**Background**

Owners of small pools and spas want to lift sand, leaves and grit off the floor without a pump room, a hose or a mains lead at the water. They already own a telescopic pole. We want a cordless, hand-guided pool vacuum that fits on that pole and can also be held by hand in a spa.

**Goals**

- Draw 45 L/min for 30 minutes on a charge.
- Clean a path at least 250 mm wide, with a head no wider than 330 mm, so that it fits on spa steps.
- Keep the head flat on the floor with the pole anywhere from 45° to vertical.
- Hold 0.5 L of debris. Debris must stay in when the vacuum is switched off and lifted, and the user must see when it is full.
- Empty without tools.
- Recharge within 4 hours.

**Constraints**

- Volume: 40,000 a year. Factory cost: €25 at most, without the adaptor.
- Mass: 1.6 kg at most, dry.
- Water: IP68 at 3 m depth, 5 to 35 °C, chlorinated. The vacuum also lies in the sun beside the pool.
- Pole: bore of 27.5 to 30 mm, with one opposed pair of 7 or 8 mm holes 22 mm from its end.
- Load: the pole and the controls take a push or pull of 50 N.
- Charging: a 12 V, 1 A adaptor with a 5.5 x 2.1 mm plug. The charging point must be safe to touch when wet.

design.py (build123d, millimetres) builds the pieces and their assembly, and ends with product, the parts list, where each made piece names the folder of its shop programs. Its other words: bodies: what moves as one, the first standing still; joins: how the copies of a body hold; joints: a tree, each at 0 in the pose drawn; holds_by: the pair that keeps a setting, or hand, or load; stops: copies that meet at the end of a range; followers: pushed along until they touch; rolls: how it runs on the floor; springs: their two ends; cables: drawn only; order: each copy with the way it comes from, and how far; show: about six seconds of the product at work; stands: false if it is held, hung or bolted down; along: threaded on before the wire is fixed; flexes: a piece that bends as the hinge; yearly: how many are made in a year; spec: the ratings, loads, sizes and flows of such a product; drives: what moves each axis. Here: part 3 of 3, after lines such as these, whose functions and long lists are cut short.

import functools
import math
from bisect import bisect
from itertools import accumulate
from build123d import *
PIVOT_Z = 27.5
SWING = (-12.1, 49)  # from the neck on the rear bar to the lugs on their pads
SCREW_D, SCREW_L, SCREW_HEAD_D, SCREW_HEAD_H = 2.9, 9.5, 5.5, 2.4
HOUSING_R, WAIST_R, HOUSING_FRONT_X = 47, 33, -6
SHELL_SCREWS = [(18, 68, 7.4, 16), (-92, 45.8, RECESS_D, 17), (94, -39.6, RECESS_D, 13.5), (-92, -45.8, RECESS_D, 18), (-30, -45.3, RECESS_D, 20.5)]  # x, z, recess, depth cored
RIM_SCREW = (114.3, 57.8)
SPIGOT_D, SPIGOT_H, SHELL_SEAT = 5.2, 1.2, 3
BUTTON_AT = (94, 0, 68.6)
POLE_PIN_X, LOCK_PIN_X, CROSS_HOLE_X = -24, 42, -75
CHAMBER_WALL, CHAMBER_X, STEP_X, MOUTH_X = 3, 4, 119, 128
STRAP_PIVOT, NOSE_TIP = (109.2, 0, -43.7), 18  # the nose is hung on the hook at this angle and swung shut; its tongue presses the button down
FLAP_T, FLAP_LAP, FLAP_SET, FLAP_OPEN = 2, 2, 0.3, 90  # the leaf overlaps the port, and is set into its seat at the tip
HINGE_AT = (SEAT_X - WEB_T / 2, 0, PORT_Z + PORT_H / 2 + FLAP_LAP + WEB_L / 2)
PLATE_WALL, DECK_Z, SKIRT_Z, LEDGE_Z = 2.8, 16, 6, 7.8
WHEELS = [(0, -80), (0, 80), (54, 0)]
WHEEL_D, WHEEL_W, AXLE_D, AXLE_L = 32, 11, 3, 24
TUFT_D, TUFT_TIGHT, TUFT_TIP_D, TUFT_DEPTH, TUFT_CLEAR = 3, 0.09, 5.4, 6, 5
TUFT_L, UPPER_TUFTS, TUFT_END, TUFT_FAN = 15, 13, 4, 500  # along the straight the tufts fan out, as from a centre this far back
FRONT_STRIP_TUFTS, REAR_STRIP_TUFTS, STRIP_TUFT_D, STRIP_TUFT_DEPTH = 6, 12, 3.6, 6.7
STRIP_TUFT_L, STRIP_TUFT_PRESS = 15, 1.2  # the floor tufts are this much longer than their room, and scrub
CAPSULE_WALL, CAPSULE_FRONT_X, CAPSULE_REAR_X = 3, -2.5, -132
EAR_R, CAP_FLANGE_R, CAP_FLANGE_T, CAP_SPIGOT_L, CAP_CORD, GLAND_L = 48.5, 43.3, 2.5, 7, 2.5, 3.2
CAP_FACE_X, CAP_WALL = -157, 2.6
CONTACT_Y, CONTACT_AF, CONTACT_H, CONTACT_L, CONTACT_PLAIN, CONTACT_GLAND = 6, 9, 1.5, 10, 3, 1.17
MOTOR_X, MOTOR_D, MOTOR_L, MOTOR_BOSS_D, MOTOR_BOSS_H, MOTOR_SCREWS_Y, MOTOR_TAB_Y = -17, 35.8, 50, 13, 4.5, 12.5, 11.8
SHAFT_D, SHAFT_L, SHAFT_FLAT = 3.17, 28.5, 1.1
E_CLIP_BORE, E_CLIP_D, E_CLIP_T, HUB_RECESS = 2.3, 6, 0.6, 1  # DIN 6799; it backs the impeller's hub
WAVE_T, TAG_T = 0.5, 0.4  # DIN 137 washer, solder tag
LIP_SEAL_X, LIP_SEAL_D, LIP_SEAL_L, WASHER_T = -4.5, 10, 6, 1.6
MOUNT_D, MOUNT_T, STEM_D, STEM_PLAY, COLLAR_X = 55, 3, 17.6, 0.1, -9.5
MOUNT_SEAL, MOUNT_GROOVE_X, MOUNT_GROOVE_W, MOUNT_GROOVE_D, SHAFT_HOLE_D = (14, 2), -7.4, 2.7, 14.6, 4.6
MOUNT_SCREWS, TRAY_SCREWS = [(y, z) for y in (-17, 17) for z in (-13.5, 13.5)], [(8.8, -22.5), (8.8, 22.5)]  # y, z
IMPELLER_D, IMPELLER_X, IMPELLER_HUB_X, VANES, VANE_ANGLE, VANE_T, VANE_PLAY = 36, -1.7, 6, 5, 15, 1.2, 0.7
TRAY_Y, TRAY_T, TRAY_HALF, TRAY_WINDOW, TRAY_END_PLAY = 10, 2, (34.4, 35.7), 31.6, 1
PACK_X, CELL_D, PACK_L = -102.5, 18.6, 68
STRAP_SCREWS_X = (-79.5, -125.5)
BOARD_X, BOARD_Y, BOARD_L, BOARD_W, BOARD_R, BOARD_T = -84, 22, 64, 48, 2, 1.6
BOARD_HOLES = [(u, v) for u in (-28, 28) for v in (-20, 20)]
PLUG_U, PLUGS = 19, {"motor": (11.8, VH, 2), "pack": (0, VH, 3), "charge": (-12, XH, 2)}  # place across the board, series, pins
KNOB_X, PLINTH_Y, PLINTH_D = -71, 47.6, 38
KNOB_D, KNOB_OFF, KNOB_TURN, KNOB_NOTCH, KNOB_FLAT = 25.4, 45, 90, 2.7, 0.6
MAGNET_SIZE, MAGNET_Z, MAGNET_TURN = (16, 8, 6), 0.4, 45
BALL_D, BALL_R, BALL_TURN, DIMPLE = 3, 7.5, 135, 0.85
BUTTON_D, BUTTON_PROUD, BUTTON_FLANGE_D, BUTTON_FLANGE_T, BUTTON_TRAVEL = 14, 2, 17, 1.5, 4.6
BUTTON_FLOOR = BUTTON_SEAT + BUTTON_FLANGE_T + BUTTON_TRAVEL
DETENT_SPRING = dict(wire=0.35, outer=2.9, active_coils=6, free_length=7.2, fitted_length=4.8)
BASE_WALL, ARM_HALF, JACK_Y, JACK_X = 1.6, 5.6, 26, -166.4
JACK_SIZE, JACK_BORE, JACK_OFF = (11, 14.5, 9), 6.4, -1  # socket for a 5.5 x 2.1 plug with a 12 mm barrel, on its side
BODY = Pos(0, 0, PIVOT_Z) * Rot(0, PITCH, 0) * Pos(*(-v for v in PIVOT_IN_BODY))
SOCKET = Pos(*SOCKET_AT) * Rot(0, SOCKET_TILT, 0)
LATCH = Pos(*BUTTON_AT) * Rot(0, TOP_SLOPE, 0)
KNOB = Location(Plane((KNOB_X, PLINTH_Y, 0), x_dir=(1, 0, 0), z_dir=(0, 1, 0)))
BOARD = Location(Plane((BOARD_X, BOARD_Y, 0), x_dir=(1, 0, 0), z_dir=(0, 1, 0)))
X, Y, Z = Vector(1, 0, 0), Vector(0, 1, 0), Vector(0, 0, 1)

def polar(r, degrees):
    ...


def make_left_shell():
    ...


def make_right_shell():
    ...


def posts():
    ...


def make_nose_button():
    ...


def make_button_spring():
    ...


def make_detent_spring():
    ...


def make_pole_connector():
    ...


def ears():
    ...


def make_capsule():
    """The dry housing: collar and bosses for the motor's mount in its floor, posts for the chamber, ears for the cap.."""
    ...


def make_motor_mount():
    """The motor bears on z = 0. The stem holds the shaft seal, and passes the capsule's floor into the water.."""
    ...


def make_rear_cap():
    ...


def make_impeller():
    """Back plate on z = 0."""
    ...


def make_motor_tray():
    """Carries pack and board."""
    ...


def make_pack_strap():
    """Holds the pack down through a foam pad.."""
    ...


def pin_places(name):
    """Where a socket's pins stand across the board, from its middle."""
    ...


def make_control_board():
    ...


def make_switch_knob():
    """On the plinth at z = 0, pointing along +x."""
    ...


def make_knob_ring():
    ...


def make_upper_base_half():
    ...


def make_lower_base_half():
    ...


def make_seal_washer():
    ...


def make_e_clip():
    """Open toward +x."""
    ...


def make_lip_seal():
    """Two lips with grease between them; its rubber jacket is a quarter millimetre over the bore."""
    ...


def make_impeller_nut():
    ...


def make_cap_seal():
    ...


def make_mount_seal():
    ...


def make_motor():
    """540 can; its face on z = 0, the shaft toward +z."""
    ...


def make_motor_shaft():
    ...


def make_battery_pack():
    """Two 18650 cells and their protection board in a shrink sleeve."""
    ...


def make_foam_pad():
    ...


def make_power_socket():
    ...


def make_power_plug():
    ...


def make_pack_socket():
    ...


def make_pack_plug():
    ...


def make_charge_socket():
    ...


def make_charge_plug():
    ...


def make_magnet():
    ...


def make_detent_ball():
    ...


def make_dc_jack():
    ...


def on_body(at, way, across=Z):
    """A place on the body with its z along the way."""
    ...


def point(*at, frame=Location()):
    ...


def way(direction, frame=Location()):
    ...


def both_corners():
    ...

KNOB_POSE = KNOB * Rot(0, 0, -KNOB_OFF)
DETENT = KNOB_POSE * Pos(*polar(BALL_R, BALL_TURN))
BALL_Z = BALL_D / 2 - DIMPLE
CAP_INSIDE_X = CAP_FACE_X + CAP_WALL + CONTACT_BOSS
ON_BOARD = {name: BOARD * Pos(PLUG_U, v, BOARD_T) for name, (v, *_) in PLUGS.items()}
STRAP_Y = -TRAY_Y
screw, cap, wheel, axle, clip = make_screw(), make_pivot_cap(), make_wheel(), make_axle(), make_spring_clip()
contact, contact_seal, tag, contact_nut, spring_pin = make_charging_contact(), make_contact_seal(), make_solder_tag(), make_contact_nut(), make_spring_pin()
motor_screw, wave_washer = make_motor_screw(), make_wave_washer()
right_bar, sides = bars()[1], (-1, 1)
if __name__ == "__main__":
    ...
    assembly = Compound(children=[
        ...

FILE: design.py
        *[on_body((CHAMBER_X + CHAMBER_WALL, y, z), X) * screw for y, z in posts()],  # Chamber screw
        BODY * make_left_shell(),  # Left shell-1
        BODY * make_right_shell(),  # Right shell-1
        *[on_body((x, -SHELL_SEAT, z), -Y) * screw for x, z, *_ in SHELL_SCREWS + [RIM_SCREW]],  # Shell screw
        BODY * LATCH * make_nose_button(),  # Nose button-1
        BODY * LATCH * Pos(0, 0, -BUTTON_FLOOR) * make_button_spring(),  # Button spring-1
        BODY * KNOB_POSE * make_switch_knob(),  # Switch knob-1
        BODY * KNOB_POSE * Pos(0, 0, MAGNET_Z) * Rot(0, 0, MAGNET_TURN) * make_magnet(),  # Magnet-1
        BODY * DETENT * Pos(0, 0, BALL_Z) * make_detent_ball(),  # Detent ball-1
        BODY * DETENT * Pos(0, 0, BALL_D - DIMPLE) * make_detent_spring(),  # Detent spring-1
        BODY * KNOB * make_knob_ring(),  # Knob ring-1
        BODY * make_capsule(),  # Capsule-1
        on_body((MOTOR_X, 0, 0), X) * make_motor_mount(),  # Motor mount-1
        on_body((MOUNT_GROOVE_X + MOUNT_GROOVE_W / 2, 0, 0), X) * make_mount_seal(),  # Mount seal-1
        *[on_body((MOTOR_X, y, z), -X) * screw for y, z in MOUNT_SCREWS],  # Mount screw
        on_body((LIP_SEAL_X - LIP_SEAL_L, 0, 0), X) * make_lip_seal(),  # Shaft seal-1
        on_body((LIP_SEAL_X - LIP_SEAL_L, 0, 0), -X) * make_seal_washer(),  # Seal washer-1
        BODY * make_motor_tray(),  # Motor tray-1
        *[on_body((MOTOR_X + MOUNT_T, y, z), X) * screw for y, z in TRAY_SCREWS],  # Tray screw
        on_body((MOTOR_X, 0, 0), X, Y) * make_motor(),  # Pump motor-1
        on_body((MOTOR_X, 0, 0), X) * make_motor_shaft(),  # Motor shaft-1
        *[on_body((MOTOR_X + MOUNT_T, side * MOTOR_SCREWS_Y, 0), X) * wave_washer for side in sides],  # Motor washer
        *[on_body((MOTOR_X + MOUNT_T + WAVE_T, side * MOTOR_SCREWS_Y, 0), X) * motor_screw for side in sides],  # Motor screw
        on_body((IMPELLER_X + HUB_RECESS - E_CLIP_T, 0, 0), X) * make_e_clip(),  # Impeller clip-1
        on_body((IMPELLER_X, 0, 0), X) * make_impeller(),  # Impeller-1
        on_body((IMPELLER_HUB_X, 0, 0), X) * make_impeller_nut(),  # Impeller nut-1
        BODY * Pos(PACK_X, TRAY_Y - CELL_D / 2, 0) * make_battery_pack(),  # Battery pack-1
        on_body((PACK_X, STRAP_Y, 0), Y, X) * make_foam_pad(),  # Foam pad-1
        on_body((PACK_X, STRAP_Y, 0), -Y, X) * make_pack_strap(),  # Pack strap-1
        *[on_body((x, STRAP_Y - 2, 0), -Y) * screw for x in STRAP_SCREWS_X],  # Strap screw
        BODY * BOARD * make_control_board(),  # Control board-1
        *[BODY * BOARD * Pos(u, v, BOARD_T) * screw for u, v in BOARD_HOLES],  # Board screw
        BODY * ON_BOARD["motor"] * make_power_socket(),  # Power socket-1
        BODY * ON_BOARD["motor"] * make_power_plug(),  # Power plug-1
        BODY * ON_BOARD["pack"] * make_pack_socket(),  # Pack socket-1
        BODY * ON_BOARD["pack"] * make_pack_plug(),  # Pack plug-1
        BODY * ON_BOARD["charge"] * make_charge_socket(),  # Charge socket-1
        BODY * ON_BOARD["charge"] * make_charge_plug(),  # Charge plug-1
        BODY * make_rear_cap(),  # Rear cap-1
        on_body((CAPSULE_REAR_X + GLAND_L / 2, 0, 0), X) * make_cap_seal(),  # Cap seal-1
        *[on_body((CAPSULE_REAR_X - CAP_FLANGE_T, y, z), -X) * screw for y, z in ears()],  # Ear screw
        *[on_body((CAP_FACE_X, side * CONTACT_Y, 0), -X) * contact for side in sides],  # Charging contact
        *[on_body((CAP_FACE_X + CONTACT_GLAND / 2, side * CONTACT_Y, 0), -X) * contact_seal for side in sides],  # Contact seal
        *[on_body((CAP_INSIDE_X, side * CONTACT_Y, 0), X) * tag for side in sides],  # Solder tag
        *[on_body((CAP_INSIDE_X + TAG_T, side * CONTACT_Y, 0), X) * wave_washer for side in sides],  # Contact washer
        *[on_body((CAP_INSIDE_X + TAG_T + WAVE_T, side * CONTACT_Y, 0), X) * contact_nut for side in sides],  # Contact nut
        BODY * make_upper_base_half(),  # Upper base half-1
        BODY * make_lower_base_half(),  # Lower base half-1
        *[on_body((CAP_FACE_X - CONTACT_H, side * CONTACT_Y, 0), -X) * spring_pin for side in sides],  # Spring contact pin
        BODY * Pos(JACK_X, JACK_Y - BASE_WALL - JACK_SIZE[1] / 2, 0) * make_dc_jack(),  # Charging jack-1
        BODY * SOCKET * make_pole_connector(),  # Pole connector-1
        BODY * SOCKET * Pos(POLE_PIN_X, 0, 0) * Rot(0, 0, 180) * clip,  # Spring clip-1
        BODY * SOCKET * Pos(LOCK_PIN_X, 0, 0) * Rot(90, 0, 0) * Rot(0, 0, 180) * clip,  # Spring clip-2
    ])


# ---------------------------------------------------------------- product
PINK, WHITE, GREY, BLACK = "#ee3a6e plastic", "white plastic", "#7d8083 plastic", "black plastic"
MOULDED = {
    "Head plate": ("ASA", PINK), "Wheel": ("acetal (POM)", WHITE), "Left brush carrier": ("PP", "#66747e plastic"), "Right brush carrier": ("PP", "#66747e plastic"),
    "Front brush strip": ("PP", GREY), "Rear brush strip": ("PP", GREY), "Pivot cap": ("ASA", PINK), "Neck": ("ASA", PINK), "Clear nose": ("PC", "clear"),
    "Inlet flap": ("silicone", "white rubber"), "Flap holder": ("ASA", PINK), "Filter cone": ("PP", "#55585c plastic"), "Filter chamber": ("ASA", WHITE), "Outlet valve": ("silicone", "white rubber"),
    "Left shell": ("ASA", WHITE), "Right shell": ("ASA", WHITE), "Nose button": ("ASA", PINK), "Switch knob": ("ASA", WHITE), "Knob ring": ("ASA", PINK),
    "Capsule": ("PC-ABS", "#d8d8d8 plastic"), "Motor tray": ("PC-ABS V0", BLACK), "Pack strap": ("ABS V0", BLACK), "Impeller": ("acetal (POM)", BLACK), "Rear cap": ("ASA", PINK),
    "Upper base half": ("ASA", PINK), "Lower base half": ("ASA", PINK), "Pole connector": ("PP-GF30", GREY), "Spring clip": ("acetal (POM)", PINK),
}
A4 = {"material": "stainless steel 316", "finish": "stainless steel"}
MOTOR = "brushed DC motor 540, 7.4 V 30 W, 8000 rpm without load, stainless shaft with clip groove, flat and M3 end, with suppression capacitors"


def made(name, material, finish, **more):
    return {"folder": name.lower().replace(" ", "_"), "material": material, "finish": finish, **more}


def bought(name, material, finish, grams, **more):
    return {"bought": name, "material": material, "finish": finish, "grams": grams, **more}


def copies(name, last, first=1):
    return [f"{name}-{k}" for k in range(first, last + 1)]


def put(what, side=None, travel=30, **more):
    step = {"put": [what] if isinstance(what, str) else what, **more}
    return step if side is None else {**step, "from": list(side), "travel": travel}


def lead(d, colour, *points):
    """A wire through points on the body."""
    ends = [Vector(p) for p in points]
    ways = [(b - a).normalized() for a, b in zip(ends[:1] + ends, ends[1:] + ends[-1:])]
    return {"d": d, "finish": f"{colour} rubber", "through": [["body", point(*p), way(w)] for p, w in zip(ends, ways)]}


def plug_exit(name, pole):
    """Where a lead leaves its plug: pole -1 is plus, 1 is minus, and 0 the pack's thermistor."""
    _, (_, _, height, length, *_), _ = PLUGS[name]
    return (ON_BOARD[name] * Pos(length + 3, pole * pin_places(name)[-1], height / 2)).position


def harness():
    leads = []
    for pole, colour in ((-1, "red"), (1, "black")):
        p, lane = plug_exit("motor", pole), -6.8 - 1.1 * pole  # between motor and board, clear of the driver for the mount's screws
        tab = [(-70, 16.5, -8.6), (-72, 9, -9.5), (-72, -4, -10.5), (-72, -10.5, -7)] if pole > 0 else [(-69, 17.5, -5.7), (-71.5, 13.8, -4.8)]
        leads.append(lead(1.7, colour, p, p + X * 5, (-38.5, 23.5, (p.Z + lane) / 2), (-44, 19, lane), (-52, 18.8, lane), (-64, 18.8, lane), *tab, (-72, -pole * MOTOR_TAB_Y, -1.8)))
        p = plug_exit("charge", pole)
        loop = [(-132 - 2 * k, *polar(24 - k + pole, 30 - 55 * k)) for k in range(6)]  # a turn of slack lets the cap come off
        leads.append(lead(1.3, colour, p, p + X * 4, (-39 + pole, 25.5, p.Z + 7), (-42 + pole, 22 + pole, 25), (-52, 21 + pole, 27.5), (-118, 21 + pole, 27), *loop, (-147, 5 * pole, 15), (CAP_INSIDE_X + TAG_T, pole * CONTACT_Y, 8.2)))
        leads.append(lead(1, colour, (CAP_FACE_X - CONTACT_H - 7, pole * CONTACT_Y, 0), (-167.5, pole * 5 + 1.5, 0.8 * pole), (-168 + pole, 8.5, 1.5 * pole), (-168 + pole, JACK_Y - BASE_WALL - JACK_SIZE[1], 1.5 * pole)))
    for pole, d, colour in ((-1, 1.7, "red"), (0, 1, "white"), (1, 1.7, "black")):
        p, lane = plug_exit("pack", pole), 1.5 * pole
        leads.append(lead(d, colour, p, p + X * (6 + lane), (-31 + lane, 26.5, 9), (-31 + lane, 21, 20), (-42, 17 + lane, 27), (-66, 17 + lane, 27), (-75 + lane, 13, 27), (-76.5 + lane, 7, 26), (-77.5, 1.5 + lane, 13), (-80, 0.7 + lane, 6.5), (PACK_X + CELL_D, 0.7 + lane, 5.6)))
    return leads


CORNER_TUFTS = copies("Corner tuft", len(both_corners()))
CARRIERS = {"Left brush carrier-1": CORNER_TUFTS[:len(CORNER_TUFTS) // 2], "Right brush carrier-1": CORNER_TUFTS[len(CORNER_TUFTS) // 2:]}
FLOOR_TUFTS = copies("Floor tuft", 2 * FRONT_STRIP_TUFTS + REAR_STRIP_TUFTS)
STRIPS = {"Front brush strip-1": FLOOR_TUFTS[:FRONT_STRIP_TUFTS], "Front brush strip-2": FLOOR_TUFTS[FRONT_STRIP_TUFTS:2 * FRONT_STRIP_TUFTS], "Rear brush strip-1": FLOOR_TUFTS[2 * FRONT_STRIP_TUFTS:]}
TUFT_WAYS = dict(zip(CORNER_TUFTS, (lean for _, lean in both_corners())))
WHEEL_NAMES = ["right wheel", "left wheel", "front wheel"]
SOCKETS = {"Power socket-1": "Power plug-1", "Pack socket-1": "Pack plug-1", "Charge socket-1": "Charge plug-1"}
FORWARD, BACK, UP = way(X), way(-X), way(Z)

product = {
    "name": "Cordless pool vacuum cleaner for a telescopic pole",
    "yearly": 40000,
    "pieces": {
        **{name: made(name, *look) for name, look in MOULDED.items()},
        "Spring clip": made("Spring clip", *MOULDED["Spring clip"], flexible=True),
        "Motor mount": made("Motor mount", "aluminium A380", "black paint"),
        "Control board": made("Control board", "FR4", "green plastic"),
        "Charging contact": made("Charging contact", **A4, threads=[{"male": True, "d": 3, "pitch": 0.5, "from": [0, 0, -CONTACT_PLAIN], "to": [0, 0, -CONTACT_L]}]),
        "Button spring": made("Button spring", "stainless steel 304", "stainless steel"),
        "Detent spring": made("Detent spring", "stainless steel 304", "stainless steel"),

        **{f"{where} screw": {"bought": f"TAPPING {SCREW_D}x{SCREW_L}", **A4} for where in ("Pivot", "Holder", "Chamber", "Shell", "Mount", "Tray", "Strap", "Board", "Ear")},
        "Motor screw": {"bought": "ISO7045 M3x6", **A4},
        "Impeller nut": {"bought": "ISO10511 M3", **A4},
        "Contact nut": {"bought": "ISO4032 M3", **A4},
        **{f"{where} washer": {"bought": "DIN137 M3", **A4} for where in ("Motor", "Contact")},
        "Impeller clip": {"bought": f"DIN6799 {E_CLIP_BORE}", **A4},
        "Seal washer": {"bought": "ISO7089 M6", **A4},
        "Axle": {"bought": f"ISO2338 {AXLE_D}x{AXLE_L}", **A4},
        "Detent ball": {"bought": f"BALL {BALL_D}", **A4},
        "Magnet": bought("block magnet N42, 16 x 8 x 6, poles at its ends, epoxy coated", "neodymium", BLACK, 5.8),
        "Cap seal": {"bought": f"ORING 76x{CAP_CORD}", "material": "rubber EPDM"},
        "Mount seal": {"bought": "ORING {}x{}".format(*MOUNT_SEAL), "material": "rubber EPDM"},
        "Contact seal": {"bought": "ORING 3x1.5", "material": "rubber EPDM"},
        "Rim seal": bought("silicone O-ring 94 x 2, 40 Shore A, greased, laid in an oval groove", "silicone", "white rubber", 1.1),
        "Shaft seal": bought("double-lip rotary shaft seal 3.17 x 10 x 6, NBR, greased", "rubber NBR", "black rubber", 0.5),
        "Corner tuft": bought(f"tuft of 0.2 nylon bristles, {TUFT_L + TUFT_DEPTH} long, with stainless staple", "PA6", WHITE, 0.2),
        "Floor tuft": bought(f"tuft of 0.2 nylon bristles, {STRIP_TUFT_L + STRIP_TUFT_DEPTH} long, with stainless staple", "PA6", WHITE, 0.2),
        "Filter mesh": bought("stainless wire filter mesh, 250 micron, cut and rolled", "stainless steel 316", "stainless steel", 9),
        "Pump motor": bought(MOTOR, "steel", "zinc steel", 158, threads=[{"male": False, "d": 3, "pitch": 0.5, "from": [x, 0, 0], "to": [x, 0, -3]} for x in (-MOTOR_SCREWS_Y, MOTOR_SCREWS_Y)]),
        "Motor shaft": bought(MOTOR, "stainless steel 316", "stainless steel", 5, threads=[{"male": True, "d": 3, "pitch": 0.5, "from": [0, 0, IMPELLER_HUB_X - MOTOR_X - 1.5], "to": [0, 0, SHAFT_L]}]),
        "Battery pack": bought("lithium-ion battery pack 7.4 V 2.5 Ah 18.5 Wh, two 18650 cells, with protection board and 10k thermistor on a third lead", "PVC", "blue plastic", 98),
        "Foam pad": bought("self-adhesive foam pad 26 x 20 x 2", "foam", "black rubber", 0.1),
        "Power socket": bought("JST VH right-angle socket, 2 pins, 10 A", "PA6", WHITE, 0.8),
        "Power plug": bought("JST VH plug with latch, 2 pins, 10 A", "PA6", WHITE, 0.7),
        "Pack socket": bought("JST VH right-angle socket, 3 pins, 10 A", "PA6", WHITE, 1.2),
        "Pack plug": bought("JST VH plug with latch, 3 pins, 10 A", "PA6", WHITE, 1),
        "Charge socket": bought("JST XH right-angle socket, 2 pins, 3 A", "PA6", WHITE, 0.4),
        "Charge plug": bought("JST XH plug with latch, 2 pins, 3 A", "PA6", WHITE, 0.3),
        "Solder tag": bought("solder tag M3, tinned", "brass C260", "tin", 0.15),
        "Spring contact pin": bought("spring-loaded contact pin 2 x 8, gold plated, 2 A", "brass C360", "gold", 0.2),
        "Charging jack": bought("DC barrel socket 5.5 x 2.1, 24 V 2.5 A", "PBT-GF30", BLACK, 1.65),
    },
    "bodies": {
        "head": ["Head plate-1"],
        **{name: [f"Wheel-{k}"] for k, name in enumerate(WHEEL_NAMES, 1)},
        "body": [
            *(f"{name}-1" for name in (
                "Neck", "Clear nose", "Flap holder", "Holder screw", "Filter cone", "Filter mesh", "Filter chamber", "Rim seal", "Outlet valve", "Left shell", "Right shell", "Button spring",
                "Knob ring", "Capsule", "Motor mount", "Mount seal", "Shaft seal", "Seal washer", "Motor tray", "Pump motor", "Battery pack", "Foam pad", "Pack strap", "Control board",
                "Rear cap", "Cap seal", "Upper base half", "Lower base half", "Charging jack", "Pole connector")),
            *(copy for name in ("Motor screw", "Motor washer", "Contact washer", "Strap screw", "Tray screw", "Charging contact", "Contact seal", "Solder tag", "Contact nut", "Spring contact pin", "Spring clip") for copy in copies(name, 2)),
            *SOCKETS, *SOCKETS.values(), *copies("Chamber screw", 4), *copies("Mount screw", 4), *copies("Board screw", 4), *copies("Ear screw", 4), *copies("Shell screw", 6)],
        "rotor": ["Motor shaft-1", "Impeller clip-1", "Impeller-1", "Impeller nut-1"],
        "flap": ["Inlet flap-1"],
        "button": ["Nose button-1"],
        "knob": ["Switch knob-1", "Magnet-1", "Detent spring-1"],
        "detent": ["Detent ball-1"],
    },
    "joins": [
        *([tuft_copy, carrier, "press"] for carrier, tufts in {**CARRIERS, **STRIPS}.items() for tuft_copy in tufts),
        *([carrier, "Head plate-1", "snap"] for carrier in CARRIERS),
        *([strip, "Head plate-1", "press"] for strip in STRIPS),
        *([pin, "Head plate-1", "snap"] for pin in copies("Axle", 3)),
        ["Clear nose-1", "Neck-1", "snap"],
        ["Clear nose-1", "Left shell-1", "snap"], ["Clear nose-1", "Right shell-1", "snap"],
        ["Filter cone-1", "Filter mesh-1", "overmould"], ["Outlet valve-1", "Filter chamber-1", "snap"], ["Shaft seal-1", "Motor mount-1", "press"], ["Impeller clip-1", "Motor shaft-1", "snap"],
        ["Magnet-1", "Switch knob-1", "glue"], ["Knob ring-1", "Left shell-1", "glue"], ["Foam pad-1", "Pack strap-1", "glue"],
        *([socket, "Control board-1", "solder"] for socket in SOCKETS), *([lead_plug, socket, "snap"] for socket, lead_plug in SOCKETS.items()),
        ["Upper base half-1", "Lower base half-1", "weld"],
        ["Upper base half-1", "Rear cap-1", "snap"], ["Lower base half-1", "Rear cap-1", "snap"],
        ["Spring clip-1", "Pole connector-1", "snap"], ["Spring clip-2", "Pole connector-1", "snap"],
    ],
    "joints": [
        *({"name": name, "type": "hinge", "on": "head", "moves": name, "at": [x, y, DECK_Z], "axis": [0, 1, 0]} for name, (x, y) in zip(WHEEL_NAMES, WHEELS)),
        {"name": "pivot", "type": "hinge", "on": "head", "moves": "body", "at": [0, 0, PIVOT_Z], "axis": [0, 1, 0], "range": list(SWING), "holds_by": "hand"},
        {"name": "impeller", "type": "hinge", "on": "body", "moves": "rotor", "at": point(MOTOR_X, 0, 0), "axis": FORWARD},
        {"name": "flap", "type": "hinge", "on": "body", "moves": "flap", "at": point(*HINGE_AT), "axis": [0, 1, 0], "range": [0, FLAP_OPEN], "flexes": "Inlet flap-1", "holds_by": "load"},
        {"name": "button", "type": "slide", "on": "body", "moves": "button", "at": point(*BUTTON_AT), "axis": way(-Z, LATCH), "range": [0, BUTTON_TRAVEL]},
        {"name": "knob", "type": "hinge", "on": "body", "moves": "knob", "at": point(KNOB_X, PLINTH_Y, 0), "axis": [0, 1, 0], "range": [0, KNOB_TURN], "holds_by": ["Detent ball-1", "Left shell-1"]},
        {"name": "detent", "type": "slide", "on": "knob", "moves": "detent", "at": point(0, 0, BALL_Z, frame=DETENT), "axis": [0, 1, 0], "range": [0, 1.2]},
    ],
    "stops": [
        {"joint": "pivot", "at": SWING[0], "between": ["Neck-1", "Head plate-1"]}, {"joint": "pivot", "at": SWING[1], "between": ["Neck-1", "Head plate-1"]},
        {"joint": "flap", "at": 0, "between": ["Inlet flap-1", "Clear nose-1"]}, {"joint": "flap", "at": FLAP_OPEN, "between": ["Inlet flap-1", "Flap holder-1"]},
        {"joint": "button", "at": 0, "between": ["Nose button-1", "Left shell-1"]}, {"joint": "button", "at": BUTTON_TRAVEL, "between": ["Nose button-1", "Left shell-1"]},
        {"joint": "knob", "at": 0, "between": ["Switch knob-1", "Left shell-1"]}, {"joint": "knob", "at": KNOB_TURN, "between": ["Switch knob-1", "Left shell-1"]},
    ],
    "followers": [{"joint": "detent", "between": ["Detent ball-1", "Left shell-1"], "toward": -1}],
    "springs": [
        {"copy": "Button spring-1", "from": ["body", point(0, 0, -BUTTON_FLOOR, frame=LATCH)], "to": ["button", point(0, 0, 0, frame=LATCH)]},
        {"copy": "Detent spring-1", "from": ["knob", point(0, 0, BALL_D - DIMPLE + DETENT_SPRING["fitted_length"], frame=DETENT)], "to": ["detent", point(0, 0, BALL_D - DIMPLE, frame=DETENT)]},
    ],
    "rolls": {"along": [1, 0, 0], "wheels": [[name, f"Wheel-{k}"] for k, name in enumerate(WHEEL_NAMES, 1)]},
    "drives": [{"joint": "impeller", "by": ["Pump motor-1", "Motor shaft-1"], "rated": 0.029, "peak": 0.1, "speed": 36000, "brake": False}],
    # Pack rail: 7.4 V from the pack, 4 A, through plug J1 and a 10 A fuse against short circuits (0.75 mm2 leads).
    # Pump motor: plug J2, switched on its low side by MOSFET Q1, with a freewheel diode (0.75 mm2 leads).
    # Stop control: the knob's magnet closes reed switch SW1 on the board, which feeds Q1's gate; off takes the gate to ground.
    # Cut-out: comparator U2 stops the motor over 5.6 A (a jam within 0.1 s) or over 60 C on the board, until the knob is turned off and on.
    # Charge rail: 12 V, 1 A by jack, sprung pins, contacts, plug J3 and a 1.5 A resettable fuse (0.34 mm2 leads); a diode keeps the wet contacts dead.
    # Charger: U1 gives 0.83 A, then 8.4 V, and ends after 4 hours; by the pack's thermistor on J1 it waits under 0 and over 50 C. The adaptor is left out
    "cables": harness(),
    "order": [
        put("Head plate-1"),
        *(step for k in (1, 2, 3) for step in ({"group": f"wheel {k}", "steps": [put(f"Wheel-{k}"), put(f"Axle-{k}", Y)]}, put(f"@wheel {k}", -Z, 40))),
        *(step for (carrier, tufts), side in zip(CARRIERS.items(), (Y, -Y)) for step in (
            {"group": carrier[:-2].lower(), "steps": [put(carrier), *(put(t, TUFT_WAYS[t], 8) for t in tufts)]}, put(f"@{carrier[:-2].lower()}", side, 40))),
        *(step for k, (strip, tufts) in enumerate(STRIPS.items(), 1) for step in ({"group": f"floor brush {k}", "steps": [put(strip), put(tufts, -Z, 8)]}, put(f"@floor brush {k}", -Z))),
        {"group": "swivel", "steps": [put("Neck-1"), put("Pivot cap-1", Y, 15), put("Pivot cap-2", -Y, 15)]},
        put("@swivel", path=[[-3.6, 0, 5.8], [0, 0, 50]]),
        put(copies("Pivot screw", 2), -Z, 15),
        {"group": "board", "steps": [put("Control board-1"), put(list(SOCKETS), Y, 10)]},
        {"group": "strap", "steps": [put("Pack strap-1"), put("Foam pad-1", Y, 10)]},
        {"group": "drive", "steps": [
            put("Motor mount-1"), put("Mount seal-1", FORWARD, 10), put("Shaft seal-1", BACK, 15), put("Seal washer-1", BACK, 10),
            put(["Pump motor-1", "Motor shaft-1"], BACK, 35),  # with heat paste on its face
            put(copies("Motor washer", 2), FORWARD, 15), put(copies("Motor screw", 2), FORWARD, 20), put("Motor tray-1", BACK, 65), put(copies("Tray screw", 2), FORWARD, 20), put("@board", Y, 15), put(copies("Board screw", 4), Y, 15),
            put("Battery pack-1", -Y), put("@strap", -Y, 15), put(copies("Strap screw", 2), -Y, 15), put(list(SOCKETS.values()), FORWARD, 14)]},
        {"group": "cap", "steps": [
            put("Rear cap-1"), put(copies("Contact seal", 2), BACK, 5), put(copies("Charging contact", 2), BACK, 12), put(copies("Solder tag", 2), FORWARD, 35),
            put(copies("Contact washer", 2), FORWARD, 35), put(copies("Contact nut", 2), FORWARD, 35), put("Cap seal-1", FORWARD, 18)]},
        {"group": "chamber", "steps": [put("Filter chamber-1"), put("Outlet valve-1", way(-Z), 12), put("Rim seal-1", FORWARD, 10)]},
        {"group": "pump", "steps": [
            put("Capsule-1"), put("@drive", BACK, 150), put(copies("Mount screw", 4), BACK, 130), put("@cap", BACK, 20), put(copies("Ear screw", 4), BACK, 15),
            put("Impeller clip-1", path=[way(-Z * 5), way(X * 15)]), put("Impeller-1", FORWARD, 18), put("Impeller nut-1", FORWARD, 10), put("@chamber", FORWARD, 15), put(copies("Chamber screw", 4), FORWARD, 135)]},
        {"group": "latch", "steps": [put("Nose button-1"), put("Button spring-1", way(-Z, LATCH), 12)]},
        {"group": "knob", "steps": [put("Switch knob-1"), put("Magnet-1", -Y, 10), put("Detent spring-1", -Y, 12), put("Detent ball-1", -Y, 6)]},
        {"group": "cone", "steps": [put("Filter mesh-1"), put("Filter cone-1", BACK, 100)]},
        {"group": "flap", "steps": [put("Flap holder-1"), put("Inlet flap-1", FORWARD, 30)]},
        {"group": "nose", "steps": [put("Clear nose-1"), put("@flap", BACK, 110), put("Holder screw-1", BACK, 110)]},
        {"group": "connector", "steps": [put("Pole connector-1"), put("Spring clip-1", way(X, SOCKET), 125), put("Spring clip-2", way(X, SOCKET), 60)]},
        {"group": "base", "steps": [put("Lower base half-1"), put([*copies("Spring contact pin", 2), "Charging jack-1"], UP, 12), put("Upper base half-1", UP, 20)]},
        {"group": "vacuum", "steps": [
            put("Left shell-1"), put("@pump", -Y, 60), put("@latch", -Y, 15), put("Right shell-1", -Y, 60), put(copies("Shell screw", 6), -Y, 40),
            put("@knob", Y, 15), put("Knob ring-1", Y, 18), put("@cone", FORWARD, 100),
            put("@nose", path=[way((0.55, 0, -1.8)), way(X * 60)], turn={"at": point(*STRAP_PIVOT), "axis": [0, 1, 0], "angle": NOSE_TIP}, aside={"Nose button-1": way(-Z * BUTTON_TRAVEL, LATCH)}),
            put("@connector", way(-X, SOCKET), 130),
            put("@base", BACK, 20)]},
        put("@vacuum", BACK, 40),
    ],
    "show": [
        {"move": {"knob": KNOB_TURN}, "seconds": 0.7},
        {"move": {"impeller": 720, "flap": 70}, "seconds": 0.6, "steady": True},
        {"move": {"roll": 260, "pivot": SWING[0] + 1, "impeller": 3600}, "seconds": 2, "steady": True},
        {"move": {"roll": 0, "pivot": 30, "impeller": 6480}, "seconds": 2, "steady": True},
        {"move": {"pivot": 0, "knob": 0, "flap": 0}, "seconds": 0.8},
        {"move": {"button": BUTTON_TRAVEL}, "seconds": 0.4},
    ],
    "stands": False,
    "spec": {
        "grams": 1475, "size": [None, 295, None], "volts": 7.4, "watts": 29.6, "run_hours": 0.5, "ip": 68, "depth_m": 3, "use": "handheld, wet, outdoor", "celsius": [5, 35],
        "flows": [{"of": "water", "bar": 0.2, "in": [4, 0, 8], "out": point(1, *polar(WAIST_R - 1, 22)), "open": {"flap": 70}, "bore": 2}],
    },
}
